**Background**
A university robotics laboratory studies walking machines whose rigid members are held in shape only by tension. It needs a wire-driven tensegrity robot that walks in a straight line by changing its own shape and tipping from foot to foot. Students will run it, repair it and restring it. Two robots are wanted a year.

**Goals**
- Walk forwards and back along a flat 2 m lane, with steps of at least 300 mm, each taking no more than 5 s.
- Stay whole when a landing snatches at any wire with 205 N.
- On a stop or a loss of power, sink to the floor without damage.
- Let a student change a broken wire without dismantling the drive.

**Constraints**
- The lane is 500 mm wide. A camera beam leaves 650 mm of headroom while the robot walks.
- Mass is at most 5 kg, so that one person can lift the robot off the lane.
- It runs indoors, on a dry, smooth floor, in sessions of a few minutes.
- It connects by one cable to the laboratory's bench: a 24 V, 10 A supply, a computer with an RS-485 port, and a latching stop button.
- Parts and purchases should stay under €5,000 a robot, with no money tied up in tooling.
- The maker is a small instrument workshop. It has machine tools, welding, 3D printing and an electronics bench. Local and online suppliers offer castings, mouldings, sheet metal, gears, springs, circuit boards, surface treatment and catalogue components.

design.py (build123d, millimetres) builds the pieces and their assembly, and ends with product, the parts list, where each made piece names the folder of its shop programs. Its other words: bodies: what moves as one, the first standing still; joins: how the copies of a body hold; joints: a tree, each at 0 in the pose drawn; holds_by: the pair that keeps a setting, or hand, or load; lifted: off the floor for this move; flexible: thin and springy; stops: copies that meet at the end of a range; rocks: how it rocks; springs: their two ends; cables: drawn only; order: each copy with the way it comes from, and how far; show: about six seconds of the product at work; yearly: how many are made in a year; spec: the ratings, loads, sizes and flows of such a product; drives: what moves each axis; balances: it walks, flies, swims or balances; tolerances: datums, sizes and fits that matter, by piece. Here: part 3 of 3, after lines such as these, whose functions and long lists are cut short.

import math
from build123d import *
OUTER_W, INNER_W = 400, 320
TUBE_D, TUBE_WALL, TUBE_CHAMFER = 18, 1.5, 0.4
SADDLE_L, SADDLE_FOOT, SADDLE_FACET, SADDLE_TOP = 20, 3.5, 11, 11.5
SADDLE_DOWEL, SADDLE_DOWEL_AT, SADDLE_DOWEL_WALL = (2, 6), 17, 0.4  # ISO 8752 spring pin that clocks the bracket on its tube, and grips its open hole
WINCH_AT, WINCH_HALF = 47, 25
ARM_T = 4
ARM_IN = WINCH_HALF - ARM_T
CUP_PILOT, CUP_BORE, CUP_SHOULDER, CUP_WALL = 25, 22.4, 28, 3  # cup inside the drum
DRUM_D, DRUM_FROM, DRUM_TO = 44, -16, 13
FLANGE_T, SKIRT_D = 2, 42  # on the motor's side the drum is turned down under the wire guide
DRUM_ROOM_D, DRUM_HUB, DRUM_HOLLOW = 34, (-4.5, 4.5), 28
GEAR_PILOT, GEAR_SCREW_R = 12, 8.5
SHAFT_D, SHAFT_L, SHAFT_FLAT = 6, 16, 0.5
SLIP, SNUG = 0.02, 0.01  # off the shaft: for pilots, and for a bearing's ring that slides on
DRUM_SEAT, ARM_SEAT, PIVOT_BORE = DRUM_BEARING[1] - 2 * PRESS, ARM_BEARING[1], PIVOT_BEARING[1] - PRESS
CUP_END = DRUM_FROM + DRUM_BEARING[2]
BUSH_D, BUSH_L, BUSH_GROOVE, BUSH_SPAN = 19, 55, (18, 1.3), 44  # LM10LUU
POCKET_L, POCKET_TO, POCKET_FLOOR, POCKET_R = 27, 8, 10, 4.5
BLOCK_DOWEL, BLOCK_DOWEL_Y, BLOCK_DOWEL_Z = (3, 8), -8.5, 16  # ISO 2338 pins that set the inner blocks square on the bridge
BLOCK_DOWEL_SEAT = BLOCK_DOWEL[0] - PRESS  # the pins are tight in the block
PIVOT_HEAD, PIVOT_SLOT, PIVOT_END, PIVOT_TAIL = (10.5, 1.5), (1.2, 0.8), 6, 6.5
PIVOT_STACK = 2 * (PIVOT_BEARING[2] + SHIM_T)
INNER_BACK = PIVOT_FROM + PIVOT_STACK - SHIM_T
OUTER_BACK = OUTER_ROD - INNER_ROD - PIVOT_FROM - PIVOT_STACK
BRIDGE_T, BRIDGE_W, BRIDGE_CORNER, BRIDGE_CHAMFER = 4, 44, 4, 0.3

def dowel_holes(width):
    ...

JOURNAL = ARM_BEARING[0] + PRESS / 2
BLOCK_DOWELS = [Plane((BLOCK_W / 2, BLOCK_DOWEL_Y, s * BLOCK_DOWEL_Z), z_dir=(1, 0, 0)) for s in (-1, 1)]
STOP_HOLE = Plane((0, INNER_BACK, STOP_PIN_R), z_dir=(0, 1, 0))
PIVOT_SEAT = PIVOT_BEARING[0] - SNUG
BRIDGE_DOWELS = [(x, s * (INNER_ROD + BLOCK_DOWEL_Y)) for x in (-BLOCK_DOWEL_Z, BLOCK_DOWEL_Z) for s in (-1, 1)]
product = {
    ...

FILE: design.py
    "tolerances": {
        "Drum": {"general": "ISO 2768-mK", "datums": [[SKIRT_D / 2 - 1, 0, DRUM_FROM], [0, DRUM_SEAT / 2, CUP_END - 2]], "features": [
            {"at": [0, DRUM_SEAT / 2, CUP_END - 2], "size": "JS7", "ra": 0.8}, {"at": [0, SHAFT_D / 2, 0], "size": "H7", "position": 0.03}, {"at": [0, DRUM_HOLLOW / 2, DRUM_TO - 1], "size": "H7", "position": 0.03}]},
        "Motor cup": {"general": "ISO 2768-mK", "features": [
            {"at": [0, CUP_PILOT / 2, CUP_END - 2], "size": "h6", "ra": 0.8}, {"at": [0, GEAR_PILOT / 2, CUP_END - 1], "size": "H7", "position": 0.03}, {"at": [0, (CUP_PILOT - SLIP) / 2, -ARM_IN - 2], "size": "h7", "position": 0.03}]},
        "Drum cover": {"general": "ISO 2768-mK", "datums": [[DRUM_D / 2 - 1, 0, DRUM_TO], [0, (DRUM_HOLLOW - SLIP) / 2, DRUM_TO - 0.5]], "features": [
            {"at": [0, (DRUM_HOLLOW - SLIP) / 2, DRUM_TO - 0.5], "size": "h6"}, {"at": [0, JOURNAL / 2, WINCH_HALF - 2], "size": "js6", "position": 0.03, "ra": 0.8}]},
        "Motor arm": {"general": "ISO 2768-mK", "features": [{"at": [0, CUP_PILOT / 2, ARM_T / 2], "size": "H7"}]},
        "Bearing arm": {"general": "ISO 2768-mK", "features": [{"at": [0, ARM_SEAT / 2, ARM_T / 2], "size": "H7", "ra": 0.8}]},
        **{piece: {"general": "ISO 2768-mK", "features": [{"at": [0, SADDLE_TOP - 1, SADDLE_DOWEL_AT], "d": SADDLE_DOWEL[0], "size": "H7", "position": 0.1}]} for piece in ("Bracket", "Winch bracket")},
        **{piece: {"general": "ISO 2768-mK", "features": [{"at": plane.offset(-TUBE_WALL / 2).origin, "d": SADDLE_DOWEL[0], "size": "H8", "position": 0.1} for plane in dowel_holes(width)]} for piece, width in (("Outer crossbar", OUTER_W), ("Inner crossbar", INNER_W))},
        "Outer block": {"general": "ISO 2768-mK", "features": [{"at": [0, BUSH_D / 2, POCKET_L / 2 + 3], "size": "H7"}, {"at": [0, OUTER_BACK - 1, PIVOT_END / 2], "size": "H7"}]},
        "Inner block": {"general": "ISO 2768-mK", "features": [
            {"at": [0, INNER_BACK - 3, PIVOT_BORE / 2], "size": "JS7", "ra": 0.8}, {"at": [0, BUSH_D / 2, POCKET_L / 2 + 3], "size": "H7"},
            *[{"at": plane.offset(-2).origin, "d": BLOCK_DOWEL_SEAT, "size": "H7"} for plane in (*BLOCK_DOWELS, STOP_HOLE)]]},
        "Bridge": {"general": "ISO 2768-mK", "features": [{"at": [x, y, BRIDGE_T / 2], "d": BLOCK_DOWEL[0], "size": "H7"} for x, y in BRIDGE_DOWELS]},
        "Pivot pin": {"general": "ISO 2768-mK", "features": [{"at": [0, PIVOT_SEAT / 2, 3], "size": "h6", "ra": 0.8}, {"at": [0, (PIVOT_END - SLIP) / 2, PIVOT_STACK + 1], "size": "h7"}]},
        "together": [["Bridge", "Inner block"]],  # the bare blocks are screwed on and set parallel on a surface plate, then pinned through the bridge and marked as a set
    },
}
